Hand-over from my visit to the schools distributor.

They want a small educational humanoid robot. Pupils from eight up program it to walk, wave, look round, play sounds, and stand on one leg to kick a toy football (54 mm, 12 g). They expect to sell 10,000 a year.

**Size.** It is stored upright, arms hanging, in their cabinet bays: 400 mm high, 250 wide, 150 deep. Children carry it, so 2 kg at most.

**Work**
- 50 g in each hand; an arm goes from hanging to overhead within a second.
- Three sensor modules on the chest, 100 g together. Each needs ground, 5 V and one signal, and its housing is 46 × 15 mm where it meets the robot. Children change them without tools, and will try them the wrong way round; that must do no harm.
- It notices an obstacle 150 to 600 mm ahead.
- One hour on a charge, at 7.4 V nominal like their other kits. The schools have 12 V adapters and USB leads.

**Classroom**
- Indoors, on desks and floors. It will fall over from standing every day and must carry on.
- One press by the teacher stops all movement.
- No joint should trap a child's finger.
- The battery must be out of reach without a tool.
- Their repair bench wants to change any limb's wiring without taking a joint apart.

**Cost.** Factory cost of €150 at most, packed. They compared us with wheeled kits throughout the meeting, so this is firm.

**Who makes it.** A mid-sized maker of electronic toys and teaching aids, with its own assembly lines and toolroom. Its usual suppliers cover plastics, castings, machined and pressed metal, rubber, textiles, springs, motors, electronics, cable sets, printing and packaging.

---

**Standing on one foot**

The kick sets the loads. While one leg swings, the other carries everything, and its hip must hold the body up sideways. That fixes the drives, so I start there.

For the legs I want hip roll, hip pitch, knee, ankle pitch and ankle roll. The roll joints can't be dropped. With the hips 56 mm apart the body's middle lies 28 mm inside each ankle, but the sole's contact face reaches only 19 mm inward, so the robot must shift sideways before it lifts a foot. A hip yaw joint would make turning neater, but it costs two more drives and 110 g. At €150 I leave it out, and the robot turns by shuffling. Three joints per arm and one for the head make 17.

My mass budget is 1.7 kg; adding up the pieces gives nearer 1.8 kg, so I calculate with that. On one leg the hip roll joint carries trunk, head and arms (1.01 kg at 28 mm) and the free leg (0.39 kg at 56 mm): 9.81 × (1.01 × 0.028 + 0.39 × 0.056) = 0.49 N m. The 200 g of payload adds 0.05, and a free leg swung 15° out adds 0.12, which makes about 0.67 N m. The knee is similar: with the shin leaning 42° it stands 57 × sin 42° = 38 mm ahead of the ankle, and 1.72 kg × 9.81 × 0.038 = 0.64 N m.

A bought serial bus servo with metal gears gives 0.62 N m rated, 1.86 N m stalled and 430°/s. Both cases lie just above its rating and at about a third of its peak, which is acceptable for the seconds that a kick lasts. A larger servo would widen legs that have little width to spare. An arm held out level with 50 g needs only about 0.16 N m, so a smaller servo would do there. It would also need its own brackets, bushes and spares, so the same servo serves sixteen joints. The head gets a micro servo: the two shoulder servos lie back to back across the trunk and leave 13 mm between their cases, and the micro servo is 12 mm wide.

**Legs 56 mm apart**

Load-bearing plastic shells would save the brackets. But to match 1.5 mm aluminium in bending, PC-ABS, some thirty times less stiff, needs about three times the thickness, 4.7 mm. A leg would then reach 22 + 4.7 + 1.6 mm of screw head = 28.3 mm from its middle, and the legs would touch. With aluminium it reaches 25.6 mm, over the horn's centre screw, and leaves 4.8 mm between them. So a sheet skeleton joins the servos, and thin covers give the shape.

Fourteen of the joints turn in a U of sheet 44 mm wide inside. One cheek is screwed to the servo's horn, centred by a pilot and clocked by a pin; the other runs on an acetal bush opposite. At hip and ankle two such yokes stand back to back, with their axes 37 mm apart. Half of that, 18.5 mm, is what the parts need: the servo's nose turns within 12.7 mm, and web, nut and screw end take 4.5 mm, which leaves 1.3 mm.

The roll yoke's web is the critical sheet. A stalled pitch servo puts 1.86 N m into it, off centre. At the inner row of nut holes that is 41 N × 27.4 mm = 1.12 N m. A plain 22 mm web would see 220 MPa there, above the roughly 190 MPa at which 5052-H32 yields. Lobes widen it to 31 mm, and the stress falls to 132 MPa.

There are 24 sheet pieces in each robot, 240,000 a year, so they are stamped in 5052-H32, and progressive dies fold the U shapes. Cutting by laser and folding each one would spend too much of the cost target on labour. Stamping also gives small features for little: half-sheared pegs stop the servos and clock the crosses, and drawn collars lengthen the threads for cover screws. Where threads carry load, I press in nuts.

**What a fall hits**

The shoulder pitch servos and the neck hang on one side of their bearings, so a fall would bend their shafts. At each shoulder a moulded hub turns in a collar formed by the trunk shells, with about 0.25 mm of room all round, and rests on it once the shaft has given that much. The neck has a 32 mm flange that runs with 0.2 mm of play between a seat on the frame and the underside of its collar. Both are acetal, which slides dry.

The covers are PC-ABS, tough enough for knocks, with walls of 1.6 to 2.4 mm. At 10,000 sets a year, injection moulding is the clear choice. It asks for draft, and for edges that lean, mostly by 3°, where the mould's halves shut on each other. The sole tray is symmetric and serves both feet, which saves a mould. The feet are 68 mm wide and stand 9.5 mm outward of the ankles, so about 7 mm remains between them. A 1 mm rubber pad gives grip.

The fingers are rigid and slope down about 38° when the arm hangs, too steep for smooth plastic to keep hold. So a soft rubber strap, 5 mm wide and 1.2 mm thick, crosses each palm, with a button at each end that snaps through the hand. A bar 12 mm wide and 6 mm thick stretches it from 22.8 to 25.4 mm, by 12%. At 1.5 MPa it then pulls with 1.0 N and presses on the bar with 2 × 1.0 × 4 / 6.7 = 1.2 N. With a friction of 0.3 on both sides that holds 0.7 N, and 50 g weigh 0.5 N.

**Power and wiring**

Sixteen stalled servos at 2.5 A and one at 0.7 A draw 41 A. The pack is two 18650 cells in series, 7.4 V and 3,000 mAh, good for 30 A and for 45 A during 3 s. Each limb has its own fuse and transistor. A rocker switch, proud of the back, holds all the transistors on; pressing it off cuts every drive.

Separate leads for the four servos beyond the hip roll joint would take twelve cores past it. The bus needs three, of 0.75 mm², and each servo taps them with a plug that is screwed down. The loom is laid on the limb from outside. At the knee the outlets stand 49 mm apart along the leg and 13 mm across it, 50.7 mm in a line, so 64 mm of loom leaves slack. It lies as a loop between the two servos, inside the plates.

Sockets for the modules would soon have bent pins. Instead each port has three flat contacts between two magnets, in a 48 × 17 mm recess. North lies beside ground and south beside 5 V, so a module that is turned round is pushed away. An infrared sensor looks out above them.

A child can still press a turned module on, and a resettable fuse doesn't block reversed voltage. So a peg 3.4 mm high stands in each recess, 16 mm off its middle. Each module gets a 5 mm hole for it, and spring pins that stand out 0.8 mm at most. A turned module comes to rest on the peg and on its far edge, at least 22 mm out on the other side. Over the nearest contact it is then 3.4 × 19.5 / 38 = 1.7 mm above the recess's floor. The contacts stand 0.6 mm out of that floor, so 1.1 mm remains for the pins.

**Putting it together**

The neck goes into the frame first. Legs, without their feet, and arms are built aside and slid in with their looms on. Then come chest, boards, back shell, battery, head, feet and leg covers. The battery lies behind a cover with two screws, and its plug can be reached through an opening under the cover's flap.

**Against the brief**

- Cabinet bay: met; about 355 mm high, 210 wide and 127 deep over the switch.
- Mass: met, at 1.7 to 1.8 kg; to be confirmed on a scale.
- 50 g per hand: met by the drives, 0.16 of 0.62 N m. Keeping hold: met at rest by the strap's 0.7 N against 0.5 N, for things at least 12 mm wide and 6 mm thick; narrower or thinner ones can slip out, so the distributor must say what the hands are to hold. Missed in a fast swing: at 430°/s, 114 mm from the shoulder, the pull grows by 0.05 × 7.5² × 0.114 = 0.3 N to 0.8 N. The controller must keep a loaded arm to 250°/s, the speeds of its joints added up, where the pull is 0.6 N; that limit isn't set yet. Arm overhead: met, 170° at 430°/s is 0.4 s, and at 250°/s 0.7 s.
- Three modules, changed by hand: met; their 100 g is in the leg loads. Safe when reversed: met; the magnets push a turned module away, and if a child presses it on, the peg keeps its pins 0.3 mm off the contacts.
- Obstacles: missed in part. The sensor covers 100 to 800 mm, but it looks straight ahead from about 290 mm up and misses lower things. For these each toe needs a small range sensor, at extra cost. It must share the servo bus, as the loom has no spare core. Its place and aim have to be worked out, so that it doesn't take the floor for an obstacle.
- Walking and kicking: to be tested. On one leg, hip and knee run slightly over their rating, so the programs must keep such poses short.
- Looking round, waving and sounds: met, with ±90° at the neck and elbows and a 0.5 W speaker. Programming by pupils from eight up: not shown; the software has to be drawn up and tried with them.
- 7.4 V, 12 V charging and USB: met. One hour: to be tested; it allows 3 A on average.
- Daily falls: to be tested.
- One press to stop all movement: missed in part. It cuts every drive, but the servos have no brakes, so the robot then sags or falls. A spring-return button must replace the rocker, with a small controller that makes all servos hold their angle. It cuts the drives if one moves on or overheats, or if the teacher presses again. How it takes the bus over from the pupils' program has to be worked out.
- Finger traps: missed. The back of each knee closes like a scissor between bare plates, and a 120° bend leaves no room for a cover. A stop must end the bend early enough for a rigid guard, which has to unscrew because the loom lies under it; the angle has to be worked out, and the kick loses backswing. The gaps at the other joints have yet to be worked out over their whole travel; any that closes on a finger needs a stop or guard too.
- Battery behind a tool: met. Wiring changed without opening a joint: met.
- €150: not costed. One servo type, shared yokes, no hip yaw, stamping and the common sole tray all serve it. The servo quote comes first: sixteen at €9.40 would spend it all.

The knees' stops and guards, the stop button with its controller and the toe sensors are not in the model below yet. All of this holds up release:

1. Redraw the knees and try every joint with a finger probe.
2. Press the new stop in mid-kick: does the robot stay up, and for how long?
3. Draw the toe sensors, and test them on low boxes 150 and 600 mm ahead. Set the loaded arm's speed limit, and test the straps with 50 g in a swinging arm.
4. Cost the robot with all this in.

design.py (build123d, millimetres) builds the pieces and their assembly, and ends with product, the parts list, where each made piece names the folder of its shop programs. Its other words: bodies: what moves as one, the first standing still; joins: how the copies of a body hold; joints: a tree, each at 0 in the pose drawn; flexible: thin and springy; cables: drawn only; order: each copy with the way it comes from, and how far; show: about six seconds of the product at work; beside: lies by the product; prop: only held or worked on; yearly: how many are made in a year; spec: the ratings, loads, sizes and flows of such a product; drives: what moves each axis; tools: tool points with their payload; balances: it walks, flies, swims or balances. Part 1 of 4:

FILE: design.py
"""Teaching humanoid: 17 servos, stamped aluminium skeleton, moulded covers."""
import functools
import math
from typing import NamedTuple

from build123d import *


# ---------------------------------------------------------------- skeleton
RIGHT, LEFT = -1, 1
SIDES = {RIGHT: "right", LEFT: "left"}
HIP_X, HIP_Y = 28, 11  # middle of a hip roll servo; the trunk's origin lies between the hips, on the seam
YOKE_ARM = 18.5  # from a yoke's axis to the back of its web
CROSS = 2 * YOKE_ARM  # between the crossed axes of hip and ankle
SETBACK = 10  # the roll servos lie this far behind the pitch axes
THIGH, SHIN, UPPER_ARM = 55, 57, 47
ANKLE_Z = 22  # ankle roll axis above the floor
SHOULDER_HORN, SHOULDER_Z = 47.5, 68
HUB_LENGTH = 6  # between a horn and the shoulder yoke or the head
SHOULDER_X = SHOULDER_HORN + HUB_LENGTH + YOKE_ARM
NECK_Y, NECK_HORN = 4, 90

ARM_REST = 8  # at zero the arms hang so far out, and the fingers pass the thighs

# Travel from upright with hanging arms, and the stance; positive is outward or backward. The limits are the controller's.
TRAVEL = {"hip roll": (-15, 60), "hip pitch": (-90, 50), "knee": (0, 120), "ankle pitch": (-60, 60), "ankle roll": (-25, 25),
          "shoulder pitch": (-90, 90), "shoulder roll": (0, 170), "elbow": (-90, 90), "head yaw": (-90, 90)}
STANCE = {
    RIGHT: {"hip roll": -13, "hip pitch": -47, "knee": 67, "ankle pitch": -42, "ankle roll": 14, "shoulder pitch": 52, "shoulder roll": 19, "elbow": 6},
    LEFT: {"hip roll": 11, "hip pitch": 45, "knee": 72, "ankle pitch": 20, "ankle roll": 0, "shoulder pitch": -74, "shoulder roll": 9, "elbow": -28},
}
HEAD_YAW = -2
LEG_AXES = ("hip roll", "hip pitch", "knee", "ankle pitch", "ankle roll")
MAKE_ROOM = {"right hip pitch": {"right hip roll": 25}, "left hip roll": {"right hip roll": 40}, "left hip pitch": {"left hip roll": 15},
             "left knee": {"left hip roll": 15, "left hip pitch": -75}, "left ankle pitch": {"left knee": -45},
             "left shoulder pitch": {"left shoulder roll": 30}, "right elbow": {"right shoulder roll": 55}, "left elbow": {"left shoulder roll": 65}}

# ---------------------------------------------------------------- servos (x toward the tail, z toward the horn)
SERVO_NOSE, SERVO_TAIL, SERVO_WIDTH, SERVO_CASE = 11, 28, 22, 38
VOLTS, SERVO_STALL, NECK_STALL = 7.4, 2.5, 0.7  # the supply, and the amps that a stalled servo draws
SPAN = 44  # the inside of every yoke and link; the horn's face lies on one cheek
SERVO_PLAY, LEAD_IN = 0.3, 0.5  # the servo's bosses are so much narrower than the span, and chamfered
SERVO_BOSS_D, BOSS_TOP = 5, (SPAN - SERVO_PLAY) / 2
BOSS_HOLES = [(23.5, -7), (23.5, 7)]
CASE_THREAD, IDLER_THREAD, SPLINE_THREAD = 5.2, 8, 7.5  # depths of the M2 and M3 holes in case and shaft
SOCKET_X, SOCKET_Z, PLUG = 21, 6.5, (4.4, 7, 5)  # two three-pin sockets in each flank
SIDE_HOLE_Z = 14.5
SIDE_HOLES = [(x, side * SIDE_HOLE_Z) for x in (-2, SOCKET_X) for side in SIDES]
DIMPLE, DIMPLE_AT, NOSE_SOCKET_Z = (10, 6, 0.6), (4, -9), -10  # an oval hollow in each flank, and a socket in the nose that is left empty
# A limb's loom is three loose cores of 0.75 mm2, fine-stranded and thin-walled. They lie in a row where they are gripped, and bunched between
LOOM_CORE, LOOM_PITCH = 1.8, 1.9
LOOM_ROW = 2 * LOOM_PITCH + LOOM_CORE
BOOT = (6, 7, 3.6)  # on each plug that the loom runs through
END_BOOT, END_BOOT_SHIFT = (3, 7, 9), 1.5  # on the plug in which a leg's loom ends; set back from the ankle's cap
HORN_D, HORN_THICK, HORN_CIRCLE, SPLINE_D = 20, 2.7, 7.5, 5.9  # 25-tooth spline with an M3 screw
HORN_PILOT, HORN_PIN, PILOT_HEIGHT = 8.1, 2.1, 1.2  # centre and clock a cheek on the horn, 0.1 free in its holes
MICRO_NOSE, MICRO_TAIL, MICRO_WIDTH, MICRO_HEIGHT = 6, 17, 12, 21  # neck servo
MICRO_EARS, MICRO_EAR_THICK = [(0, -9), (0, 20)], 4.5
BUSH_D, BUSH_PLAY, BUSH_SEAT, BUSH_FLANGE = 8, 0.2, 1, (11, 1.2)
JOURNAL_D = 7.9  # of bush and hub spigot: 0.1 free in the servo's seat and 0.3 in the sheet
HUB_D, COLLAR_PLAY = 23.6, 0.6
HUB_SKIRT, HUB_GAP = 1.5, 1  # the skirt centres the hub on the horn, and turns so far clear of the frame's edge
NECK_FLANGE, THRUST_PLAY = (32, 1.7), 0.2  # runs between the neck seat and the collar's floor, which take a blow on the head

# ---------------------------------------------------------------- sheet and mouldings
SHEET, BEND_R = 1.5, 1.5
BEND = SHEET + BEND_R
FACE = SPAN / 2 + SHEET  # outside of a cheek
EYE = 11  # radius of a cheek round its axis
M2_TAP, M2_FREE, PILOT, TAPPING_FREE = 2, 2.2, 1.75, 2.4
THREAD_COLLAR = 0.5  # drawn out of the sheet where a cover's screw goes, as high as the hole's metal gives
CLINCH_HOLE, NUT = 4.2, (6.3, 1.5, 0.9)  # threads that carry load are self-clinching nuts: diameter, height, shank
KNURL = 0.09  # by so much a nut's shank is larger than its hole
STOP_D, DOWEL_D, DOWEL_HOLE, HALF_SHEAR = 2, 2.5, 2.6, 0.9  # pegs half sheared out of the sheet stop a servo and clock a cross
TAB_WIDTH, TAB_LENGTH = 4, 3  # a tab lanced out of the frame stops each shoulder servo, and reaches past its case's chamfer
WALL, THIN_WALL, HEAD_WALL = 2, 1.6, 2.4
DRAFT = 0.7
SLOPE = math.tan(math.radians(DRAFT))
SHUT_OFF = 3  # the lean of an edge along which cavity and core shut on each other
SHUT_SLOPE = math.tan(math.radians(SHUT_OFF))
ROOT, THIN_ROOT = WALL / 2, THIN_WALL / 2  # radius of an inside corner between two walls
BOSS_D, BOSS_DRAFT, WELL_D, DEEP_WELL_D, WELL_FLOOR = 4.4, 0.5, 4.6, 6.2, 1.6
COUNTERBORE = 6.5  # of a long boss
LIP_HEIGHT, LIP_PLAY = 1.5, 0.15  # the stepped joint of two shells
M2_HEAD, M25_HEAD, M3_HEAD, TAPPING_HEAD = (4, 1.6), (5, 2.1), (5.6, 2.4), (4.2, 1.8, 0.8)
PEG_D, PEG_LENGTH = 2, 1.4  # locate a cover in the sheet
BARB, BARB_PLAY = 0.5, 0.1  # how far a hook reaches over the sheet, and its play
COVER_HEIGHT = 6.5  # caps and side covers over their cheek
LENS_LONG, LENS_SHORT, LENS_WIDTH, LENS_THICK, LENS_SEAT = 24, 18, 3.6, 1, 0.3


def circle_of(radius, angles, x=0.0):
    return [(x + radius * math.cos(math.radians(a)), radius * math.sin(math.radians(a))) for a in angles]


def sized(spots, d):
    return [(*spot, d) for spot in spots]


def paired(spots):
    """Each spot and its twin across x = 0."""
    return [(side * x, *rest) for x, *rest in spots for side in SIDES]


def oblong(x, y, width, height, radius):
    return [(x + a * width / 2, y + b * height / 2, radius) for a, b in ((-1, -1), (1, -1), (1, 1), (-1, 1))]


def round_trip(half):
    """A whole outline from its half at positive x."""
    return [*half, *((-x, *rest) for x, *rest in reversed(half))]


HORN_SCREWS = circle_of(HORN_CIRCLE, (45, 135, 225, 315))
PIN_AT = (-HORN_CIRCLE, 0)  # the horn's pin points along the link that it drives
CAP_PEGS = circle_of(HORN_CIRCLE, (0, 90, 270))
DOWELS = [(0, -10), (0, 10)]  # about the middle of a pitch yoke's web
SERVO_STOPS = [(x + (SERVO_BOSS_D + STOP_D) / 2, y) for x, y in BOSS_HOLES]


def eye_holes(x=0.0, pegs=False):
    """The holes by which a cheek takes either a horn or an idler bush."""
    return [(x, 0, BUSH_D + BUSH_PLAY), *sized([(x + a, b) for a, b in [*HORN_SCREWS, PIN_AT] + CAP_PEGS * pegs], M2_FREE)]


class Channel(NamedTuple):
    """A U of sheet whose cheeks lie at z = +-SPAN / 2. Holes are (x, y, d), outlines (x, y) or (x, y, corner radius)."""
    start: tuple  # where the bends begin, on the back of the web
    angle: float  # of the web; the cheeks hang to its right
    length: float  # of the bends
    cheek: list  # from the far end of the bend round to the near end
    holes: list
    web_holes: list = []  # along the web, and z
    ahead: list = []  # the web's outline beyond the bends at positive z, going outward
    behind: list = []
    far_holes: list = None  # of the cheek at negative z, where they differ
    far_cheek: list = None
    stops: list = []  # pegs inside both cheeks, against which a servo's bosses come to rest
    tabs: list = []  # roots of the tabs in the cheek at positive z, each cut free toward x = 0 and bent in
    dowels: list = []  # pegs on the back of the web
    windows: list = []  # (face, x, y, width, height), face being -1, 0 (web) or 1
    lip: tuple = ()  # half width and height of a stiffening lip on each free edge of the web
    span: float = SPAN


YOKE_CHEEK = [(EYE, EYE, EYE - 0.1), (EYE, -EYE, EYE - 0.1)]
CAP_HOOK_X, HOOK_NOTCH = (-10, -6), 9  # a cap's hooks pass through notches in the cheek's edges, down to this half width
NOTCHED_EDGE = [(CAP_HOOK_X[0] - 1.8, EYE, 0.8), (CAP_HOOK_X[0] - 0.6, HOOK_NOTCH, 0.8), (CAP_HOOK_X[1] + 0.6, HOOK_NOTCH, 0.8), (CAP_HOOK_X[1] + 1.8, EYE, 0.8)]
PITCH_YOKE = Channel((-YOKE_ARM, -EYE), 90, 2 * EYE, [*NOTCHED_EDGE, *YOKE_CHEEK, *((x, -y, r) for x, y, r in reversed(NOTCHED_EDGE))], eye_holes(pegs=True),
                     [(EYE, 0, BUSH_D + BUSH_PLAY), *sized([(EYE + a, b) for a, b in HORN_SCREWS], M2_FREE), *sized([(EYE + a, b) for a, b in DOWELS], DOWEL_HOLE)],
                     lip=(16.5, 5))
ROLL_LOBE = 4.5  # widens the web where a stalled pitch servo bends it most
CROSS_NUTS = [(EYE + a, SETBACK + b) for a, b in HORN_SCREWS]
ROLL_YOKE = Channel((-YOKE_ARM, -EYE), 90, 2 * EYE, YOKE_CHEEK, eye_holes(), [(EYE, 0, 3), *sized(CROSS_NUTS, CLINCH_HOLE)],
                    ahead=[(2 * EYE, 17, 3), (2 * EYE + ROLL_LOBE, 8.5, 3)], behind=[(0, 17, 3), (-ROLL_LOBE, 8.5, 3)],
                    dowels=[(EYE + b, SETBACK + a) for a, b in DOWELS])
THIGH_SCREWS = [(36, -5), (36, 8)]  # hold the thigh cover
THIGH_LINK = Channel((17, 13.4), 18, 23, [(40.1, 16.7, 1), (THIGH + EYE, 7.5, EYE - 1), (THIGH + EYE, -EYE, EYE - 0.5), (18.3, -EYE, 3), (18.3, 9.5)],
                     sized(BOSS_HOLES, M2_FREE) + sized(THIGH_SCREWS, M2_TAP) + eye_holes(THIGH), stops=SERVO_STOPS)
ARM_WEB, ARM_WEB_START, ARM_WEB_LENGTH, ELBOW_EDGE = 13.5, 19, 9, 9.7
ELBOW_PEGS = [(23.5, z) for z in (-14, 0, 14)]
ELBOW_LINK = Channel((ARM_WEB_START, ARM_WEB), 0, ARM_WEB_LENGTH,
                     [(28, ELBOW_EDGE, 0.5), (UPPER_ARM + EYE, ELBOW_EDGE, EYE - 1), (UPPER_ARM + EYE, -EYE, EYE - 0.5), (ARM_WEB_START, -EYE, 3)],
                     sized(BOSS_HOLES, M2_FREE) + eye_holes(UPPER_ARM), sized([(x - ARM_WEB_START, z) for x, z in ELBOW_PEGS], M2_FREE), stops=SERVO_STOPS)
FOREARM_WEB, FOREARM_END, FOREARM_TONGUE, FOREARM_SCREWS = 13, 31, 52, [(39, -10), (39, 10)]
FOREARM_BRACKET = Channel((ARM_WEB_START, FOREARM_WEB), 0, FOREARM_END - ARM_WEB_START, [(FOREARM_END, -EYE, 3), (ARM_WEB_START, -EYE, 3)], sized(BOSS_HOLES, M2_FREE),
                          [(26, 0, 6), *sized([(x - ARM_WEB_START, z) for x, z in FOREARM_SCREWS], TAPPING_FREE)],
                          ahead=[(FOREARM_END - ARM_WEB_START, 18, 1.5), (FOREARM_TONGUE - ARM_WEB_START, 18, 4)], stops=SERVO_STOPS)
SHIN_SCREWS = [(SHIN / 2, 0), (SHIN / 2 + 9.5, 0)]  # hold the shin cover
SHIN_BOSSES = BOSS_HOLES + [(SHIN - x, y) for x, y in BOSS_HOLES]
SHIN_PLATE = [(13.7, 0, 4), (20.3, -EYE, 3), (SHIN - 20.3, -EYE, 3), (SHIN - 13.7, 0, 4), (SHIN - 20.3, EYE, 3), (20.3, EYE, 3)]
SHIN_PLATE_HOLES = sized(SHIN_BOSSES, M2_FREE) + sized(SHIN_SCREWS + [(SHIN - SHIN_SCREWS[1][0], 0)], M2_TAP)

# Foot (the right one: its middle lies outside the ankle, at negative x)
FOOT_X, FOOT_HALF, TOE, HEEL, FOOT_SEAM, PAD = -9.5, 34, -74, 42, 14, 1
FOOT_SERVO_TILT = 14.4  # the tail dips until it rests on the sole plate, so that the ankle can roll over it
TRAY_WALL, FOOT_SKIRT = 2.2, 1.05  # the shell's skirt lies outside the tray's lip
SOLE_TOP = PAD + TRAY_WALL
SOLE_START = -30
SOLE_SCREWS = [(FOOT_X + x, y) for x in (-20.5, 20.5) for y in (-13, 13)]
FOOT_SCREWS = [(FOOT_X + x, y) for x in (-18, 18) for y in (-50, 31)]
FOOT_POST = 21  # where the tray's wells meet the shell's bosses
SOLE_BOSSES = [tuple(Vector(x, y).rotate(Axis.Z, -FOOT_SERVO_TILT))[:2] for x, y in BOSS_HOLES]
SOLE_NUTS = [(x - SOLE_START, y) for x, y in SOLE_SCREWS]
SOLE_PLATE = Channel((-SOLE_START, SOLE_TOP - ANKLE_Z), 180, 14, [(16, -2, 3), (20, 5.2, 2), (30, 4.8, 3)], sized(SOLE_BOSSES, M2_FREE),
                     [(22, 0, 14), *sized(SOLE_NUTS, CLINCH_HOLE)], ahead=[(14, 18, 1.5), (46, 18, 4)], behind=[(0, 18, 1.5), (-5, 18, 3)])
BUMPER = round_trip([(27.3, PAD - 1), (23.8, 8.7, 6)])
PLUG_WINDOW = (-23.5, 9.5, 11, 18)  # x, y, width, length: the loom's last plug and its screw go in here, with the foot closed

# Trunk (x across, y backward, z up)
FRAME_HALF, FRAME_TOP, FRAME_BOTTOM = SHOULDER_HORN - HUB_SKIRT - HUB_GAP, 82.5, 16
FRAME_FRONT, FRAME_BACK = HIP_Y - FACE, HIP_Y + FACE
SHOULDER_SERVO_X = SHOULDER_HORN - SPAN / 2
HIP_BOSSES = paired([(HIP_X + y, x) for x, y in BOSS_HOLES])
SHOULDER_SCREWS = paired([(SHOULDER_SERVO_X + z, SHOULDER_Z - x) for x, z in SIDE_HOLES])
SHOULDER_TABS = paired([(SHOULDER_SERVO_X - (SERVO_CASE + SHEET) / 2, SHOULDER_Z - (SERVO_TAIL - SERVO_NOSE) / 2)])  # behind the middle of each case
CHEST_SCREWS, BACK_SCREWS, SEAM_SCREWS, SEAM_JOINT = paired([(39, 34)]), paired([(11, 22)]), paired([(41, 87.7)]), -14
BOARD_Z, BOARD_THICK, SPACER, M25_FREE = 71, 1.6, 6, 2.7
BOARD_Y, BOARD_SCREWS = FRAME_BACK - SHEET + SPACER, paired([(33.5, 57.5), (33.5, 75)])
# The main board is seen from behind; the leads come round the recess in its lower edge to sockets on its open face
MAIN_BOARD = [(37, 17, 7), (-37, 17, 7), (-37, -17, 3), (-29.5, -17, 1), (-29.5, -14, 1), (11, -14, 1), (11, -17, 1), (37, -17, 3)]
HEADERS = {"link": (-3, 60.5), "ports": (12.2, 60.5), "head": (24.4, 60.5), "switch": (9, 67.5), "speaker": (28.5, 83.5)}  # x, z
# The power board stands inside the frame, behind the shoulder servos, and is seen from behind too
POWER_X, POWER_Z, POWER_POST, POWER_SCREWS = 2.5, 41.5, 8, [(-28, 34), (1, 42.5), (23, 34)]
POWER_Y, POWER_BOARD = FRAME_BACK - SHEET - POWER_POST, oblong(-POWER_X, 0, 78, 25, 2)  # y of the face that carries its parts
LIMB_SOCKET_Z, LIMB_SOCKET_PITCH, POWER_LINK = 47.5, 16.6, (3, 35.3)  # where their pins stand, and those of the socket for the main board's lead
LIMB_SOCKETS = {limb: (k - 1.5) * LIMB_SOCKET_PITCH - POWER_X for k, limb in enumerate(("right arm", "right leg", "left leg", "left arm"))}
MR30, MR30_SOCKET, MR30_NOSE, MR30_PLUG = (11.4, 5.3), 7, 6.5, 14  # width and height; lengths of the socket's body, its nose and the plug
XT60, XT60_HEIGHT, XT60_DEPTH = (8.2, 15.6), 16, 8  # section; length of either half; how far they enter each other
MR30_PITCH, MR30_HOLE, XT60_PITCH, XT60_HOLE = 3.5, 1.9, 7.2, 4.5  # the standard pin patterns of MR30 and XT60
XT60_SIGNAL = 3  # from its poles to the signal pin, which carries the pack's thermistor
BATTERY_PLUG_Y = POWER_Y + 2 * XT60_HEIGHT - XT60_DEPTH  # of its back
NECK_WINDOW = (FRAME_HALF, HIP_Y - NECK_Y - (MICRO_TAIL - MICRO_NOSE) / 2, MICRO_WIDTH + 0.6, MICRO_NOSE + MICRO_TAIL + 1)
PORT_HEADER, SENSOR_HEADER = (0, 31), (0, 54)  # x, z on the port board
NECK_SEAT_PEGS = paired([(14.75, 0)])
FRAME_CHEEK = [(FRAME_HALF, FRAME_BOTTOM, 5), (-FRAME_HALF, FRAME_BOTTOM, 5)]
SOCKET_NOTCH = [(FRAME_HALF, 50.5, 2), (30, 50.5, 3), (30, 30.5, 3), (FRAME_HALF, 30.5, 2)]  # the battery's socket slides in here
TRUNK_FRAME = Channel((-FRAME_HALF, FRAME_TOP), 0, 2 * FRAME_HALF, FRAME_CHEEK,
                      sized(HIP_BOSSES + SHOULDER_SCREWS, M2_FREE) + sized(CHEST_SCREWS, TAPPING_FREE),
                      sized([(FRAME_HALF, HIP_Y - NECK_Y - y) for _, y in MICRO_EARS] + [(FRAME_HALF + x, HIP_Y - NECK_Y) for x, _ in NECK_SEAT_PEGS], M2_FREE)
                      + sized([(FRAME_HALF + x, -10) for x in (-28, 28)], 8),
                      far_holes=sized(HIP_BOSSES + POWER_SCREWS, M2_FREE) + sized(CHEST_SCREWS[:1], 7) + sized(BACK_SCREWS + BOARD_SCREWS, CLINCH_HOLE),
                      far_cheek=SOCKET_NOTCH + FRAME_CHEEK, stops=paired([(HIP_X + y, x) for x, y in SERVO_STOPS]), tabs=SHOULDER_TABS,
                      windows=[(-1, -3, 62.5, 46, 26), (0, *NECK_WINDOW), (1, *PORT_HEADER, 20, 12)])  # plugs and fingers pass through the windows
TRUNK_HALF, TRUNK_TOP, COLLAR_FLOOR, COLLAR_HALF = 50.3, 94.5, 91, 24.5
COLLAR_SLIT = (42, 4)  # across the collar's floor; its front half is cut from the chest
ARM_SLOT, ARM_SLOT_WIDTH = (15.5, 32), 5  # y of its end, z: an arm's loom leaves the back shell below the sweep of the shoulder
HIP_NOTCH, HIP_NOTCH_Z = {-1: -16.5, 1: 40}, 8.4  # how far the room for the hips reaches into chest and back, and its height at the seam
# The back's edge is raised where a leg's loom comes out, so that the loom passes over the roll yoke with the hip at its stop.
LEG_GAP_Z, LEG_GAP_Y = 16.5, (26, 34)  # its height at the seam, and from where to where it falls to the hip's notch
COLLAR_CHAMFER = 0.5  # under the neck's collar; it clears the root of the flange
CHEST_TOP, CHEST_CREASE = (-31, 92.5), (-39, 30)  # (y, z) of the breastplate's upper and lower edge
PORT_Z, PORT_PITCH, PORT_FLOOR = 42.3, 22, -31
PORTS = [PORT_Z + k * PORT_PITCH for k in (-1, 0, 1)]
RECESS, PORT_STRIP, PORT_FLANGE, PORT_PROUD = (48, 17), (25.6, 6.2), (29, 9.4, 1.5), 0.6
MAGNET, MAGNET_X, CONTACT_D, CONTACT_HOLE, CONTACT_PITCH = (7, 3), 7.8, 1.5, 1, 2.54
MAGNET_FOOT, MAGNET_PLAY = 1.3, 0.2  # the foot keeps it behind the insert
# Each port shows a north pole beside its ground contact and a south pole beside its 5 V, so it repels a module that is turned round.
NORTH, SOUTH = -1, 1
MAGNET_FEET = {NORTH: 4.2, SOUTH: 5}  # widths; a south magnet doesn't go into a north one's pocket
PORT_KEY, PORT_KEY_D = (0, 3.3), 1.5  # clocks an insert on the board
PORT_PEG_X, PORT_PEG_D, PORT_PEG = 16, 2.5, 3.4  # enters a hole in each module, and holds one that is turned round off the contacts
PORT_BOARD_Y = PORT_FLOOR + WALL + PORT_FLANGE[2]
PORT_BOARD = round_trip([(35.5, 71, 2), (35.5, 40, 2), (17, 40, 2), (17, 14.5, 2)])
PORT_BOARD_SCREWS = paired([(32, 66), (32, 45)])
SENSOR_Z, SENSOR_EAR_Y = 80.5, -22.5
SENSOR_WINDOWS = [(-10, 7.6, 8.6), (9.6, 9, 8.6)]  # emitter and receiver: x, width, height
SENSOR_SCREWS = paired([(18.5, SENSOR_Z)])
BACK_Y = 60
WELL_MOUTH = (44.5, 5.4)  # y, width: from here on a seam screw's well is open through the sloping roof, and leaves no feather edge
BATTERY, BATTERY_Z, POCKET_FLOOR = (69, 18.8, 37.5), 30.5, 38.5  # two 18650 cells
BATTERY_PLAY, BAY_WIDTH = 0.6, 11  # the battery's plug and the slack of its leads lie in a bay beside it
BATTERY_X, BAY_X, BAY_Z = -BAY_WIDTH / 2, 35.5, 40.5
PACK_END, PACK_STOP = BATTERY_X + BATTERY[0] / 2, (1.4, 8, 6.5)  # a rib on the pocket's floor keeps the battery out of the bay
# The bay opens through the shell's side. With the battery lifted out on its leads, finger and thumb take the plug by its two wide faces
FINGER_Z, FINGER_GAP, FLAP_PLAY = 40, 18, 0.3
LID_SCREWS, LID_SIZE = [(side * 43.2, BATTERY_Z - side * 9) for side in SIDES], (92, 43.5)
LID_FLAP = [(47.2, WALL), (49.5, POCKET_FLOOR + FLAP_PLAY - BACK_Y)]  # the outside of the cover's flap, which shuts that opening: x, height over the back
SPEAKER_AT, SPEAKER_Y = (22, 69.5), BACK_Y - WALL - 1
SPEAKER_D = 28  # outside diameter
SPEAKER_H = 5  # depth over all
SPEAKER_RIM = 2  # width of the gasket on the rim
SPEAKER_RIM_H = 0.6  # gasket thickness
SPEAKER_TRAY = 2.6  # basket depth, rim to floor
SPEAKER_FLOOR = 22  # diameter of the basket's floor
SPEAKER_CUP = 13.5  # magnet cup diameter
SPEAKER_VENT = 2.2  # vents in the floor
PANEL_X, PANEL_Z, PANEL_FLOOR, PANEL_SIZE = -26.5, 67, 45.5, (25, 15)
PANEL_WINDOWS = {"usb": (-31.5, PANEL_Z, 9.6, 5.4), "charge": (-20, PANEL_Z, 8.6, 8.6), "lamp": (-26.5, PANEL_Z - 5.2, 2.4, 2)}  # x, z, width, height
ROCKER_AT = (-3, 74)  # the switch that stops all drives stands proud of the back
ROCKER_L, ROCKER_W, ROCKER_RIM, ROCKER_DEPTH, ROCKER_TILT = 15, 10.5, 1.5, 10.5, 11
ROCKER_CUT_L, ROCKER_CUT_W, ROCKER_PANEL_MIN, ROCKER_PANEL_MAX = 13.5, 8.5, 0.8, 2  # the standard cut-out of a miniature snap-in rocker
ROCKER_TAB_W, ROCKER_TAB_L, ROCKER_TABS = 2.8, 6, [(0, 0), (5, 0)]

# Head (origin on top of the neck)
HEAD_SEAM, MOUNT_THICK, HEAD_UPRIGHT = 7, 4, 12.5
FACE_SCREWS, NAPE_SCREWS = paired([(9, 22)]), paired([(5, 15.5)])
CROWN_SCREW, CROWN_JOINT = [(0, 35)], -3.5  # draws the two shells together
HEAD_ROWS = [(-1.5, 17, -17, 17, 0), (11, 25.3, -27.4, 26, 1.5), (25, 28.4, -29.5, 31, 12), (43, 21.5, -22, 27, 10),
             (50.5, 14, -10, 18, 8)]  # z, half width, front, back, blend; the second is the jaw's crease
VISOR, VISOR_THICK = round_trip([(15.5, 60), (16.6, 21.8, 13)]), 1.2
HEAD_LENS = (-27, 14.6)  # y of its seat, z

# Limb covers (x down the limb, y forward on a leg and outward on an arm, z along the joints)
THIGH_COVER_ROWS = [(15.5, 18.5, 15.5, 9, -17, 22, 0), (40, 30, 23.5, 13, -14, 20.5, 5),
                    (68, 16, 13, 4, -18, 24, 0)]  # x, front, inner and outer shoulder, front from z to z, blend
THIGH_INNER_RIM = [(10, 12), (39.3, 21.3, 3), (62, 10.5, 10), (76, 9)]
# The outer wall and its ribs end flush with the link's rear edge, clear of the shin when the knee is fully bent
THIGH_OUTER_RIM = [(10, -5), (19, -EYE, 5), (THIGH + 12.5, -EYE, 12), (THIGH + 14, 3), (76, 4)]
THIGH_NOTCH = [(10, -15), (35.5, -13, 7), (35.5, 18, 7), (10, 20)]
THIGH_CORNER = [(51, -30), (52, -21.3, 0.5), (70, -17.3), (70, -30)]
FOREARM_ROWS = [(-3, 14.6, 11, 21.5, 27.3, 0), (6, 17.3, 13.5, 21.5, 27.3, 5), (42, 20.8, 16, 22.5, 27.3, 12), (71, 13.5, 9.5, 19.5, 23.5, 3),
                (83, -7, -10, 18, 22, 0)]  # x, outside, shoulder, half face, half width, blend
FOREARM_RIM = [(2, -8), (58, -22, 3), (68, -6, 3), (72, -3, 3), (90, -3)]
WRIST_Y, HAND_HALF = -3.3, 18
HAND_SCREWS = [(x, z) for x in (62.5, 72.5) for z in (-9, 9)]
STRAP_X, STRAP_WIDTH, STRAP_THICK, STRAP_GAP = 67.5, 5, 1.2, 2  # crosses the palm between the two rows of screws
STRAP_BUTTONS, STRAP_PAD, STRAP_HOLE = [(0, -13), (0, 13)], 1.6, 3
HAND_BACK = [(59, WRIST_Y, 0), (82, WRIST_Y, 3), (95, -12, 7), (103, -26, 0)]  # x, y, blend
FINGER_RIM = [(55, -7), (80, -9, 4), (90, -15.5, 6), (97, -27), (108, -22)]
THUMB_RIM = [(55, -7), (67, -7, 1), (69, -17, 3), (77, -18, 3), (81, -13, 1), (90, -16, 4), (97, -27), (108, -22)]
BALL_D, BALL_AT, BALL_ROLL = 54, (89, -141), 60


# ================================================================ modelling helpers
def outline(points):
    """A polygon whose corners (x, y, r) are rounded."""
    with BuildSketch() as sketch:
        with BuildLine():
            Polyline([p[:2] for p in points], close=True)
        make_face()
        for x, y, radius in (p for p in points if len(p) > 2):
            fillet(sketch.vertices().sort_by_distance((x, y, 0))[0], radius)
    face = sketch.sketch.faces()[0]
    return face if face.normal_at().Z > 0 else -face


def prism(plane, points, start, end, draft=0.0):
    """The outline on plane, from start to end along its normal, widening by draft."""
    face = plane.offset(start) * outline(points)
    if not draft:
        return Solid.extrude(face, plane.z_dir * (end - start))
    grown = outline(points).outer_wire().offset_2d(abs(end - start) * math.tan(math.radians(draft)))
    return Solid.make_loft([face.outer_wire(), plane.offset(end) * grown], ruled=True)


def round_floor(solid, way, radius):
    """The solid, rounded along the edge of its face that lies furthest that way."""
    return solid.fillet(radius, solid.faces().sort_by(Axis((0, 0, 0), way))[-1].edges())


def posts(plane, spots, d, start, end, draft=0.0):
    """Round posts or holes of diameter d at start, widening by draft toward end."""
    length, way = abs(end - start), plane.z_dir * math.copysign(1, end - start)
    bases = [Plane(plane.from_local_coords((x, y, start)), z_dir=way) for x, y, *_ in spots]
    if draft:
        return [Solid.make_cone(d / 2, d / 2 + length * math.tan(math.radians(draft)), length, base) for base in bases]
    return [Solid.make_cylinder(d / 2, length, base) for base in bases]


def pilots(plane, spots, start, depth):
    """Cored holes for tapping screws; a negative depth runs against the plane's normal."""
    return posts(plane, spots, PILOT, start, start + depth, -DRAFT)


def bosses(plane, spots, start, end, counterbore=0.0):
    """Hollow bosses for tapping screws; the wall that they stand on closes them. A long one is counterbored, which stiffens its core pin."""
    holes = posts(plane, spots, PILOT, start + counterbore, end, -BOSS_DRAFT)
    holes += posts(plane, spots, TAPPING_FREE + 0.1, start, start + counterbore, -BOSS_DRAFT) if counterbore else []
    return [post - holes for post in posts(plane, spots, BOSS_D, start, end, BOSS_DRAFT)]


def countersunk(plane, spots, top, depth):
    """Holes for ISO 10642 M2 screws whose heads lie at top and look along the plane's normal."""
    return [cone.fuse(hole, mouth) for cone, hole, mouth in zip(posts(plane, spots, M2_FREE, top - 1.15, top, 45),
                                                                posts(plane, spots, M2_FREE, top - depth, top - 1.15), posts(plane, spots, 4.5, top, top + 1))]


def under(rim, z0=-90, z1=90):
    """All that lies at lower y than the line rim, between two heights."""
    return prism(Plane.XY, [(-40, rim[0][1]), *rim, (160, rim[-1][1]), (160, -90), (-40, -90)], z0, z1)


def eased(points, blends, closed):
    """Control points of a polyline whose corners start to round so far before each point."""
    out = []
    for i, (p, blend) in enumerate(zip(points, blends)):
        if not closed and i in (0, len(points) - 1):
            out.append(p)
            continue
        before, after = (p + (points[k] - p) * (blend / max((points[k] - p).length, (blend + blends[k]) / 0.98)) for k in (i - 1, (i + 1) % len(points)))
        out += [before, p, after]
    return out


def moved_in(net, wall):
    """The control net of the face that lies wall inside the given one."""
    count = len(net[0])
    normals = [[(b[(j + 1) % count] - a[j]).cross(b[j] - a[(j + 1) % count]).normalized() for j in range(count)] for a, b in zip(net, net[1:])]
    middle = sum((p for ring in net for p in ring), Vector()) / (count * len(net))
    inward = math.copysign(wall, sum(n.dot(middle - p) for ring, row in zip(net, normals) for p, n in zip(ring, row)))

    def shift(i, j):
        near = [row[k] for row in normals[max(i - 1, 0):i + 1] for k in (j - 1, j)]
        mean = sum(near, Vector()) / len(near)
        return mean * (inward / mean.dot(mean))
    return [[p + shift(i, j) for j, p in enumerate(ring)] for i, ring in enumerate(net)]


def skin(rows, wall=0.0, capped=False):
    """A loft through rows (blend, corners (x, y, z, blend)) with all creases blended; capped rounds the last row into a flat face.
    With wall: the room inside, which runs 1 mm past an open end."""
    rings, blends = [eased([Vector(*c[:3]) for c in corners], [c[3] for c in corners], True) for _, corners in rows], [row[0] for row in rows]
    if capped:
        middle = sum(rings[-1], Vector()) / len(rings[-1])
        rings, blends = rings + [[middle + (p - middle) * 0.2 for p in rings[-1]]], blends + [0]
    net = [list(ring) for ring in zip(*(eased(column, blends, False) for column in zip(*rings)))][:-1 if capped else None]
    if wall:
        outer, net = net, moved_in(net, wall)
        for end, next_in in ((0, 1), (-1, -2))[:1 if capped else 2]:
            a, b, c = (outer[end][k * len(outer[end]) // 3] for k in range(3))
            normal = (b - a).cross(c - a).normalized()
            normal *= math.copysign(1, normal.dot(a - outer[next_in][0]))
            ways = [p - q for p, q in zip(outer[end], outer[next_in])]
            net[end] = [p + way * ((1 + normal.dot(a - p)) / normal.dot(way)) for p, way in zip(net[end], ways)]
    count = len(net[0])
    around = [span for j in range(0, count, 3) for span in ((j, j + 1, j + 2), (j + 2, (j + 3) % count))]
    along = [span for i in range(0, len(net) - 1, 3) for span in ((i, i + 1), (i + 1, i + 2, i + 3)) if span[-1] < len(net)]
    faces = [Face.make_bezier_surface([[net[i][j] for j in js] for i in span]) for span in along for js in around]
    faces += [Face(Wire([Edge.make_bezier(*(ring[j] for j in js)) for js in around])) for ring in (net[0], net[-1])]
    return Solid(Shell(faces)).fix()


def seam_step(rows, plane, wall, height):
    """All that lies more than wall inside a shell at its seam, carried so far along the plane's normal: a lip, or the rebate that takes one."""
    outer, inner = (skin(rows, depth, capped=True).intersect(Face.make_rect(300, 300, plane)).faces()[0] for depth in (0, wall))
    return Solid.extrude((outer & inner).faces()[0], plane.z_dir * height)


def facet(a, b, share, z=0.0):
    """The plane of a limb cover's face between two rows, so far along it."""
    run = Vector(*b[:2]) - Vector(*a[:2])
    return Plane(Vector(*a[:2], z) + run * share, x_dir=(0, 0, 1), z_dir=(-run.Y, run.X, 0))


def lens_outline(length, play=0.0):
    return round_trip([(length / 2 + 1 + play, LENS_WIDTH / 2 + play, 1), (length / 2 - 1.5 + play, -LENS_WIDTH / 2 - play, 2)])


FRONT = Plane.XZ  # (x, z), its normal looks forward: a height h on it is y = -h
REAR = Plane((0, 0, 0), x_dir=(-1, 0, 0), z_dir=(0, 1, 0))  # (-x, z), its normal is +y
FLANK = Plane((0, 0, 0), x_dir=(1, 0, 0), z_dir=(0, 1, 0))  # (x, -z), its normal is +y


# ================================================================ stamped pieces
def web_plane(channel):
    """On the back of the web: x along the bends, y toward the cheek at positive z, the normal into the channel."""
    along = Vector(1, 0, 0).rotate(Axis.Z, channel.angle)
    return Plane((*channel.start, 0), x_dir=along, z_dir=along.rotate(Axis.Z, -90))


def web_outline(channel):
    flat = channel.span / 2 - BEND_R
    half = [*reversed(channel.behind), (0, flat), (channel.length, flat), *channel.ahead]
    return half + [(x, -y, *r) for x, y, *r in reversed(half)]


def holes_in(channel, side):
    return channel.far_holes if side < 0 and channel.far_holes else channel.holes


def cheek_of(channel, side):
    return channel.far_cheek if side < 0 and channel.far_cheek else channel.cheek


def quarter_ring(way):
    with BuildSketch() as bend:
        Circle(BEND)
        Circle(BEND_R, mode=Mode.SUBTRACT)
        Rectangle(BEND, BEND, align=(Align.MIN if way > 0 else Align.MAX, Align.MAX), mode=Mode.INTERSECT)
    return bend.sketch


def thread_collars(plane, holes, start, way):
    """One at each tapped hole, from a height on plane along its normal or against it."""
    spots = [hole for hole in holes if hole[2] == M2_TAP]
    return [ring - bore for ring, bore in zip(*(posts(plane, spots, d, start, start + way * THREAD_COLLAR) for d in (M2_TAP + SHEET, M2_TAP)))]


def folded(channel):
    web, flat = web_plane(channel), channel.span / 2 - BEND_R
    near, far = (tuple(web.from_local_coords((x, 0, BEND)))[:2] for x in (0, channel.length))
    with BuildPart() as part:
        with BuildSketch(web):
            add(outline(web_outline(channel)))
            for x, y, d in channel.web_holes:
                with Locations((x, y)):
                    Circle(d / 2, mode=Mode.SUBTRACT)
            for _, *window in (w for w in channel.windows if w[0] == 0):
                add(outline(oblong(*window, 1)), mode=Mode.SUBTRACT)
        extrude(amount=SHEET)
        for end, way in ((0, -1), (channel.length, 1)) if channel.lip else ():
            with BuildSketch(Plane(web.from_local_coords((end, 0, BEND)), x_dir=web.x_dir, z_dir=-web.y_dir)):
                add(quarter_ring(way))
                with Locations((way * (BEND - SHEET / 2), 0)):
                    Rectangle(SHEET, channel.lip[1] - BEND, align=(Align.CENTER, Align.MIN))
            extrude(amount=channel.lip[0], both=True)
        for side in SIDES:
            with BuildSketch(Plane(web.from_local_coords((0, side * flat, BEND)), x_dir=web.y_dir, z_dir=web.x_dir)):  # the bend
                add(quarter_ring(side))
            extrude(amount=channel.length)
            with BuildSketch(Plane.XY.offset(side * (channel.span + SHEET) / 2)):  # the cheek
                add(outline([far, *cheek_of(channel, side), near]))
                for x, y, d in holes_in(channel, side):
                    with Locations((x, y)):
                        Circle(d / 2, mode=Mode.SUBTRACT)
                for _, *window in (w for w in channel.windows if w[0] == side):
                    add(outline(oblong(*window, 3)), mode=Mode.SUBTRACT)
            extrude(amount=SHEET / 2, both=True)
            for ring in thread_collars(Plane.XY, holes_in(channel, side), side * channel.span / 2, -side):
                add(ring)
            for face, mode in ((channel.span / 2, Mode.ADD), (channel.span / 2 + SHEET, Mode.SUBTRACT)):  # each peg leaves a pit behind it
                for peg in posts(Plane.XY, channel.stops, STOP_D, side * face, side * (face - HALF_SHEAR)):
                    add(peg, mode=mode)
        for x, y in channel.tabs:
            with Locations(Plane((x, y, channel.span / 2 + SHEET), x_dir=(-x, 0, 0), z_dir=(0, 0, -1))):
                Box(TAB_LENGTH, TAB_WIDTH, SHEET, align=(Align.MIN, Align.CENTER, Align.MIN), mode=Mode.SUBTRACT)
                Box(SHEET, TAB_WIDTH, TAB_LENGTH + SHEET / 2, align=(Align.CENTER, Align.CENTER, Align.MIN))
        for face, mode in ((0, Mode.ADD), (SHEET, Mode.SUBTRACT)):
            for peg in posts(web, channel.dowels, DOWEL_D, face, face - HALF_SHEAR):
                add(peg, mode=mode)
    return part.part


def make_pitch_yoke():
    return folded(PITCH_YOKE)


def make_roll_yoke():
    return folded(ROLL_YOKE)


def make_thigh_link():
    return folded(THIGH_LINK)


def make_elbow_link():
    return folded(ELBOW_LINK)


def make_forearm_bracket():
    return folded(FOREARM_BRACKET)


def make_sole_plate():
    return folded(SOLE_PLATE)


def make_trunk_frame():
    return folded(TRUNK_FRAME)


HEAD_BRACKET = Channel((9.5, MOUNT_THICK), 180, 19, [(-9.5, 14, 2), (-13.5, 18, 2), (-13.5, 26.5, 3), (13.5, 26.5, 3), (13.5, 18, 2), (9.5, 14, 2)],
                       sized(FACE_SCREWS, TAPPING_FREE), [(9.5, 0, 5), *sized([(9.5 + x, y) for x, y in HORN_SCREWS], M2_FREE)],
                       far_holes=sized(FACE_SCREWS, 5) + sized(NAPE_SCREWS, M2_TAP), span=2 * (HEAD_UPRIGHT - SHEET))


def make_head_bracket():
    return folded(HEAD_BRACKET)


def make_shin_plate():
    with BuildPart() as plate:
        with BuildSketch():
            add(outline(SHIN_PLATE))
            for x, y, d in SHIN_PLATE_HOLES:
                with Locations((x, y)):
                    Circle(d / 2, mode=Mode.SUBTRACT)
        extrude(amount=SHEET)
        add(thread_collars(Plane.XY, SHIN_PLATE_HOLES, 0, -1))
    return plate.part


# ================================================================ joint pieces
BUSH_END_PLAY = 0.5  # takes up the scatter of a yoke's width
BUSH_LENGTH = FACE + BUSH_END_PLAY - SERVO_CASE / 2 + BUSH_SEAT


def make_idler_bush():
    """Stands in the seat in a servo's back; the far cheek runs on it, under its flange."""
    flange_d, flange = BUSH_FLANGE
    with BuildPart() as bush:
        Cylinder(JOURNAL_D / 2, BUSH_LENGTH, align=(Align.CENTER, Align.CENTER, Align.MIN))
        chamfer(bush.edges().sort_by(Axis.Z)[0], 0.3)
        with BuildSketch(Plane.XY.offset(BUSH_LENGTH)):
            Circle(flange_d / 2)
        extrude(amount=flange)
        Hole(1.65)
    return bush.part


def make_hub():
    """Sits over a horn at z = 0; its spigot and dowels locate the yoke or the head. It turns clear of a collar in the trunk shells."""
    with BuildPart() as room:
        add(posts(Plane.XY, [(0, 0)], HORN_D + 0.1, HUB_LENGTH - WALL, -HUB_SKIRT - 1, DRAFT))
        with BuildSketch():
            with PolarLocations(HORN_CIRCLE + 2, 4, start_angle=45):
                SlotCenterToCenter(4, BOSS_D + 0.4)
        extrude(amount=HUB_LENGTH, taper=-DRAFT, mode=Mode.SUBTRACT)
    with BuildPart() as hub:
        add(posts(Plane.XY, [(0, 0)], HUB_D, HUB_LENGTH, -HUB_SKIRT, DRAFT))
        add(posts(Plane.XY, [(0, 0)], JOURNAL_D, HUB_LENGTH, HUB_LENGTH + 1.2))
        add(posts(Plane.XY, DOWELS, DOWEL_D, HUB_LENGTH, HUB_LENGTH + 1.2))
        chamfer(hub.edges().group_by(Axis.Z)[-1], 0.3)
        add(room.part, mode=Mode.SUBTRACT)
        Hole(2)
        with Locations(*HORN_SCREWS):
            Hole(M2_FREE / 2)
    return hub.part


FLANGE_Z = NECK_HORN - HORN_THICK  # its underside


def make_neck():
    """A hub with a thrust flange round its skirt."""
    with BuildPart() as neck:
        add(make_hub())
        with BuildSketch(Plane.XY.offset(-HORN_THICK)):
            Circle(NECK_FLANGE[0] / 2)
            Circle(HORN_D / 2 + 0.3, mode=Mode.SUBTRACT)
        extrude(amount=NECK_FLANGE[1])
        fillet(neck.faces().filter_by(Plane.XY).sort_by_distance((NECK_FLANGE[0] / 2 - 1, 0, 0))[0].inner_wires()[0].edges(), THIN_ROOT)
    return neck.part


def make_neck_seat():
    """A horseshoe round the neck servo, pegged to the frame at z = 0."""
    radius = NECK_SEAT_PEGS[1][0]
    with BuildPart() as seat:
        with BuildSketch():
            Circle(radius + 1.3)
            Circle(radius - 1.3, mode=Mode.SUBTRACT)
            Rectangle(MICRO_WIDTH + 1, 2 * radius, align=(Align.CENTER, Align.MIN), mode=Mode.SUBTRACT)
        extrude(amount=FLANGE_Z - THRUST_PLAY - FRAME_TOP, taper=1)
        add(posts(Plane.XY, NECK_SEAT_PEGS, PEG_D, 0, -PEG_LENGTH))
    return seat.part


CLAMP_WALL, CLAMP_ROOF, CLAMP_FOOT, PINCH = 2.1, 1.3, 1.6, 0.2  # the pinch comes off the cores' insulation
CLAMP_SCREW, CLAMP_LIP = (0, SIDE_HOLE_Z - SOCKET_Z), SERVO_CASE / 2 - SOCKET_Z + 0.1
CLAMP_HALF = BOOT[0] / 2 + 0.2 + CLAMP_WALL
CLAMP_WAYS = {"nose": (-1, 0), "tail": (1, 0), "across": (0, -1)}


def clamp_rooms():
    """The pocket for the plug's boot, and on three sides of it a groove for the row of cores, whose roof flares at the mouth."""
    roof = LOOM_CORE - PINCH
    with BuildPart() as grooves:
        for way in CLAMP_WAYS.values():
            with BuildSketch(Plane((0, 0, 0), x_dir=(*way, 0), z_dir=Vector(*way).cross(Vector(0, 0, 1)))):
                add(outline([(0, -1), (CLAMP_HALF + 1, -1), (CLAMP_HALF + 1, roof + 1.5), (CLAMP_HALF - 0.5, roof, 1.5), (0, roof)]))
            extrude(amount=LOOM_ROW / 2 + 0.05, both=True)
    return [prism(Plane.XY, oblong(0, 0, BOOT[0] + 0.3, BOOT[1] + 0.1, 0.1), BOOT[2], 0, 1), grooves.part]

def make_lead_clamp():
    """Lies on a servo's flank at z = 0, over a plug."""
    near, far = BOOT[1] / 2 + 1.4, BOOT[1] / 2 + 0.1 + CLAMP_WALL
    with BuildPart() as clamp:
        with BuildSketch():
            add(outline(oblong(0, (near - far) / 2, 2 * CLAMP_HALF, near + far, 1.2)))
        extrude(amount=BOOT[2] + CLAMP_ROOF, taper=1)
        fillet(clamp.faces().sort_by(Axis.Z)[-1].edges(), 0.8)
        with BuildSketch(Plane.YZ):
            with BuildLine():
                Polyline((0, 0), (CLAMP_LIP, 0), (CLAMP_LIP, -1.3), (CLAMP_LIP + 1.1, -1.3), (CLAMP_LIP + 1.1, CLAMP_FOOT), (0, CLAMP_FOOT), close=True)
            make_face()
        extrude(amount=CLAMP_HALF - 1.3, both=True)
        add(clamp_rooms(), mode=Mode.SUBTRACT)
        with Locations(CLAMP_SCREW):
            Hole(M2_FREE / 2)
    return clamp.part


# ================================================================ limb covers
CAP_RIM, CAP_RADIUS = -1.3, 13.1
CAP_PLAN = [(-YOKE_ARM, -CAP_RADIUS, 3), (CAP_RADIUS, -CAP_RADIUS, CAP_RADIUS - 0.1), (CAP_RADIUS, CAP_RADIUS, CAP_RADIUS - 0.1), (-YOKE_ARM, CAP_RADIUS, 3)]
CAP_ROOF, CAP_RIB = COVER_HEIGHT - THIN_WALL, 1
HOOK_FACE, HOOK_SLOT = HOOK_NOTCH + BARB_PLAY, 1.6
HOOK_CATCH = [(HOOK_FACE, -SHEET), (HOOK_NOTCH - BARB, -SHEET - 0.5)]  # slopes, so that the cap comes off with a firm pull


def cap_notch():
    """Over the yoke's bend; a finger nail lifts the cap here."""
    return prism(Plane.XY, oblong(-YOKE_ARM, 0, 2 * BEND + 0.2, 2 * CAP_RADIUS + 2, 0.1), CAP_RIM, 0)


def cap_slots(start=-2 * YOKE_ARM):
    """They pass through the end wall, and free the inner face of each hook down to its barb."""
    (face, top), (tip, low) = HOOK_CATCH
    section = [(face, CAP_ROOF), (face, top), (tip, low), (face - HOOK_SLOT, low), (face - HOOK_SLOT, CAP_ROOF)]
    return [prism(Plane.YZ, [(side * y, z) for y, z in section], start, CAP_HOOK_X[1] + 0.2) for side in SIDES]


def cap_hooks():
    """Two spring arms hang from the roof, clear of the wall; a ramp leads each over the cheek's edge."""
    barb, low = HOOK_CATCH[1]
    section = [(HOOK_FACE, CAP_ROOF), *HOOK_CATCH, (barb, low - 0.2), (HOOK_FACE + 0.1, low - 1.5), (HOOK_FACE + CAP_RIB, low - 1.5),
               (HOOK_FACE + CAP_RIB + 0.1, CAP_ROOF)]
    plan = prism(Plane.XY, oblong(sum(CAP_HOOK_X) / 2, 0, CAP_HOOK_X[1] - CAP_HOOK_X[0] - 0.2, 30, 0.1), low - 1.5, CAP_ROOF, DRAFT)
    return [prism(Plane.YZ, [(side * y, z) for y, z in section], -YOKE_ARM, 0) & plan for side in SIDES]


def make_cap():
    """Hides the screws in a yoke's cheek: it stands on four ribs, three pegs locate it, and two hooks snap under the cheek."""
    with BuildPart() as cap:
        with BuildSketch(Plane.XY.offset(CAP_RIM)):
            add(outline(CAP_PLAN))
        extrude(amount=COVER_HEIGHT - CAP_RIM, taper=1.5)
        fillet(cap.faces().sort_by(Axis.Z)[-1].edges(), 2)
        with BuildSketch(Plane.XY.offset(CAP_RIM)):
            add(outline(CAP_PLAN))
            offset(amount=-THIN_WALL)
        extrude(amount=COVER_HEIGHT - CAP_RIM - THIN_WALL, taper=1.5, mode=Mode.SUBTRACT)
        add([cap_notch(), *cap_slots()], mode=Mode.SUBTRACT)
        add(cap_hooks())
        with BuildSketch():
            with PolarLocations(HORN_CIRCLE, 3, start_angle=-90, angular_range=270):
                Rectangle(CAP_RIB, 4.4)
            with Locations((4.5 - YOKE_ARM, 0)):
                Rectangle(CAP_RIB, 6)
        extrude(amount=CAP_ROOF + 0.5, taper=-DRAFT)
        add(posts(Plane.XY, CAP_PEGS, PEG_D - 0.05, -PEG_LENGTH, CAP_ROOF + 0.5, BOSS_DRAFT))
    return cap.part


SHIN_PLAN = [(15, 0, 5), (22.5, -13, 5), (43.3, -13, 3), (43.3, 13, 3), (22.5, 13, 5)]


def shin_well(grown=0.0):
    (x0, _), (x1, _) = SHIN_SCREWS
    return prism(Plane.XY, oblong((x0 + x1) / 2, 0, x1 - x0 + WELL_D + 2 * grown, WELL_D + 2 * grown, WELL_D / 2 - 0.1 + grown), THIN_WALL - grown,
                 COVER_HEIGHT + 1, 1)


def make_shin_cover():
    with BuildPart() as room:
        with BuildSketch():
            add(outline(SHIN_PLAN))
            offset(amount=-THIN_WALL)
        extrude(amount=COVER_HEIGHT - THIN_WALL, taper=1.5)
        add(shin_well(THIN_WALL), mode=Mode.SUBTRACT)
        fillet(room.faces().sort_by(Axis.Z)[-1].edges(), THIN_ROOT)
    with BuildPart() as cover:
        with BuildSketch():
            add(outline(SHIN_PLAN))
        extrude(amount=COVER_HEIGHT, taper=1.5)
        fillet(cover.faces().sort_by(Axis.Z)[-1].edges(), 1.8)
        add(room.part, mode=Mode.SUBTRACT)
        add(shin_well(), mode=Mode.SUBTRACT)
        with Locations(*SHIN_SCREWS):
            Hole(M2_FREE / 2)
    return cover.part


def thigh_side(y):
    """The outer wall of the thigh cover."""
    return FACE + COVER_HEIGHT + 0.4 - y * SLOPE


def thigh_ring(x, front, inner, outer, z0, z1, lean):
    """A section across the thigh; the two open ends lean, for the mould shuts on them."""
    corners = [(-25, -24.8, 3), (inner, -24, 3), (front, z0, 3.5), (front, z1, 3.5), (outer, thigh_side(outer), 4), (-25, thigh_side(-25), 3)]
    return [(x + lean * SHUT_SLOPE * (y - front), y, z, blend) for y, z, blend in corners]


THIGH_COVER = [(blend, thigh_ring(*row, lean)) for (*row, blend), lean in zip(THIGH_COVER_ROWS, (1, 0, -1))]
THIGH_LENS = facet(*THIGH_COVER_ROWS[1:], 0.33, 1)


def thigh_rim():
    return under(THIGH_INNER_RIM, z1=0).fuse(under(THIGH_OUTER_RIM, z0=0))


def thigh_notches():
    """Room for the hip above, and for the knee's horn on the inside below."""
    return [prism(FRONT, cut, -5, -40, 1) for cut in (THIGH_NOTCH, THIGH_CORNER)]


def thigh_screw_holes():
    return [hole for spot in THIGH_SCREWS for hole in countersunk(Plane.XY, [spot], thigh_side(spot[1]) - 0.05, 2.5)]


@functools.cache
def make_right_thigh_cover():
    """The knee pad, with a wall down the outside of the thigh."""
    with BuildPart() as room:
        add(skin(THIGH_COVER, WALL))
        for x in (THIGH_SCREWS[0][0] - 2.1, THIGH_SCREWS[0][0] + 2.1):  # ribs under the screws' heads bear on the link
            with BuildSketch(Plane.XZ.offset(20)):
                with Locations((x, FACE + 10)):
                    Rectangle(0.8, 20)
            with BuildSketch(Plane.XZ.offset(-30)):
                with Locations((x, FACE + 10)):
                    Rectangle(1.8, 20)
            loft(mode=Mode.SUBTRACT)
        add(prism(FRONT, oblong(41.8, 0, 1, 80, 0.2), -21.5, -32, DRAFT), mode=Mode.SUBTRACT)  # a rib across the ridge
    with BuildPart() as cover:
        add(skin(THIGH_COVER))
        add(room.part, mode=Mode.SUBTRACT)
        add(thigh_rim(), mode=Mode.SUBTRACT)
        add(thigh_notches(), mode=Mode.SUBTRACT)
        add(prism(THIGH_LENS, lens_outline(LENS_LONG, 0.1), -LENS_SEAT, 1), mode=Mode.SUBTRACT)
        add(thigh_screw_holes(), mode=Mode.SUBTRACT)
    return cover.part


def make_left_thigh_cover():
    with BuildPart() as cover:
        add(mirror(make_right_thigh_cover(), about=Plane.XY, mode=Mode.PRIVATE))
    return cover.part


def elbow_ring(y0, y1, x0, x1, half):
    return [(x0, y0, -half, 3), (x1, y1, -half, 3), (x1, y1, half, 3), (x0, y0, half, 3)]


ELBOW_HALF, STRAP_END = FACE + COVER_HEIGHT, 27.5  # the strap ends clear of the forearm when the elbow is fully bent outward
ELBOW_START, ELBOW_END = 14.1, UPPER_ARM + 13
ELBOW_COVER = [(0, elbow_ring(-16, -16, ELBOW_START - 16 * SHUT_SLOPE, ELBOW_END + 0.4, ELBOW_HALF + 0.3)),
               (6, elbow_ring(9, 4, ELBOW_START + 9 * SHUT_SLOPE, ELBOW_END, ELBOW_HALF)),
               (3.5, elbow_ring(18, 13.2, 17, ELBOW_END - 8, ELBOW_HALF - 0.6))]
ELBOW_RIM = [(10, -8), (30, -13, 20), (ELBOW_END - 0.5, -13, 12), (ELBOW_END + 0.5, 2), (70, 3)]


ELBOW_RESTS, ELBOW_FRAMES, ELBOW_HOOK_X, ELBOW_BARB, RIB = (UPPER_ARM - 2,), (20, 26.5), 31, 0.8, 1.15
ELBOW_HOOK_FACE = [(20, FACE + 0.5), (-EYE - BARB_PLAY, FACE + 0.15)]  # (y, z) down the rib to its barb


def elbow_ribs():
    """They set each ear down on the edge of the link's cheek."""
    return [prism(FLANK, oblong(x, side * (SPAN / 2 + 4.4), RIB, 8.4, 0.1), ELBOW_EDGE, 20, DRAFT) for x in ELBOW_RESTS for side in SIDES]


def elbow_frames():
    """Ribs that run across the strap, on the link's web, and on down both ears, so that these don't spread."""
    link = prism(Plane.YZ, [(-30, -FACE - 0.9), (ARM_WEB, -FACE - 0.3), (ARM_WEB, FACE + 0.3), (-30, FACE + 0.9)], 0, ELBOW_END)
    return [prism(FLANK, oblong(x, 0, RIB - 0.2, 70, 0.1), -10, 20, BOSS_DRAFT) - link for x in ELBOW_FRAMES]


def elbow_hooks():
    """A rib down each ear, whose barb snaps under the cheek's other edge."""
    catch, tip, barb = ELBOW_HOOK_FACE[1][0], ELBOW_RIM[1][1], FACE - ELBOW_BARB
    section = [*ELBOW_HOOK_FACE, (catch, barb), (catch - 0.5, barb), (tip, FACE + 0.4), (tip, ELBOW_HALF), (20, ELBOW_HALF)]
    ribs = [prism(Plane.YZ, [(y, side * z) for y, z in section], ELBOW_HOOK_X - RIB, ELBOW_HOOK_X + RIB) for side in SIDES]
    return [rib & prism(FLANK, oblong(ELBOW_HOOK_X, 0, RIB, 70, 0.1), tip, 20, DRAFT) for rib in ribs]


def elbow_hook_ways():
    """Room for the tapered steel that forms each barb's catch; it leaves a nick in the ear's edge"""
    catch, face = ELBOW_HOOK_FACE[1]
    return [prism(FLANK, oblong(ELBOW_HOOK_X, side * (face - 1.2), RIB + 0.5, 2.4, 0.1), catch, 20, SHUT_OFF) for side in SIDES]


def elbow_window():
    """Leaves the two ears and the strap between them."""
    strap = prism(Plane.XY, [(-5, 11.5), (STRAP_END, 11.5), (STRAP_END, 30), (-5, 30)], -40, 40)
    return prism(FRONT, oblong(UPPER_ARM, 0, 90, 2 * FACE + 1.1, 1), -20, 20, DRAFT) - strap - elbow_ribs() - elbow_frames() - elbow_hooks()


def make_elbow_cover():
    """Slides over the elbow link from outside; three pegs locate it in the link's web, and its ears snap over the cheeks."""
    with BuildPart() as room:
        add(skin(ELBOW_COVER, THIN_WALL, capped=True))
        add(posts(FLANK, ELBOW_PEGS, PEG_D, ARM_WEB - PEG_LENGTH, 20, BOSS_DRAFT), mode=Mode.SUBTRACT)
        add(elbow_ribs() + elbow_frames() + elbow_hooks(), mode=Mode.SUBTRACT)
    with BuildPart() as cover:
        add(skin(ELBOW_COVER, capped=True))
        add(room.part, mode=Mode.SUBTRACT)
        add(under(ELBOW_RIM), mode=Mode.SUBTRACT)
        add(elbow_window(), mode=Mode.SUBTRACT)
        add(elbow_hook_ways(), mode=Mode.SUBTRACT)
    return cover.part


def limb_ring(x, top, shoulder, face, half, blend):
    """A section across a forearm: a face, two bevels and two drafted walls."""
    side = [(x, top, face, blend), (x, shoulder, half - shoulder * SLOPE + 0.15, blend), (x, -34, half + 34 * SLOPE + 0.15, 3)]
    return side + [(a, b, -c, d) for a, b, c, d in reversed(side)]


FOREARM = [(blend, limb_ring(*row, 3)) for *row, blend in FOREARM_ROWS]
FOREARM_LENS = facet(*FOREARM_ROWS[-2:], 0.25)
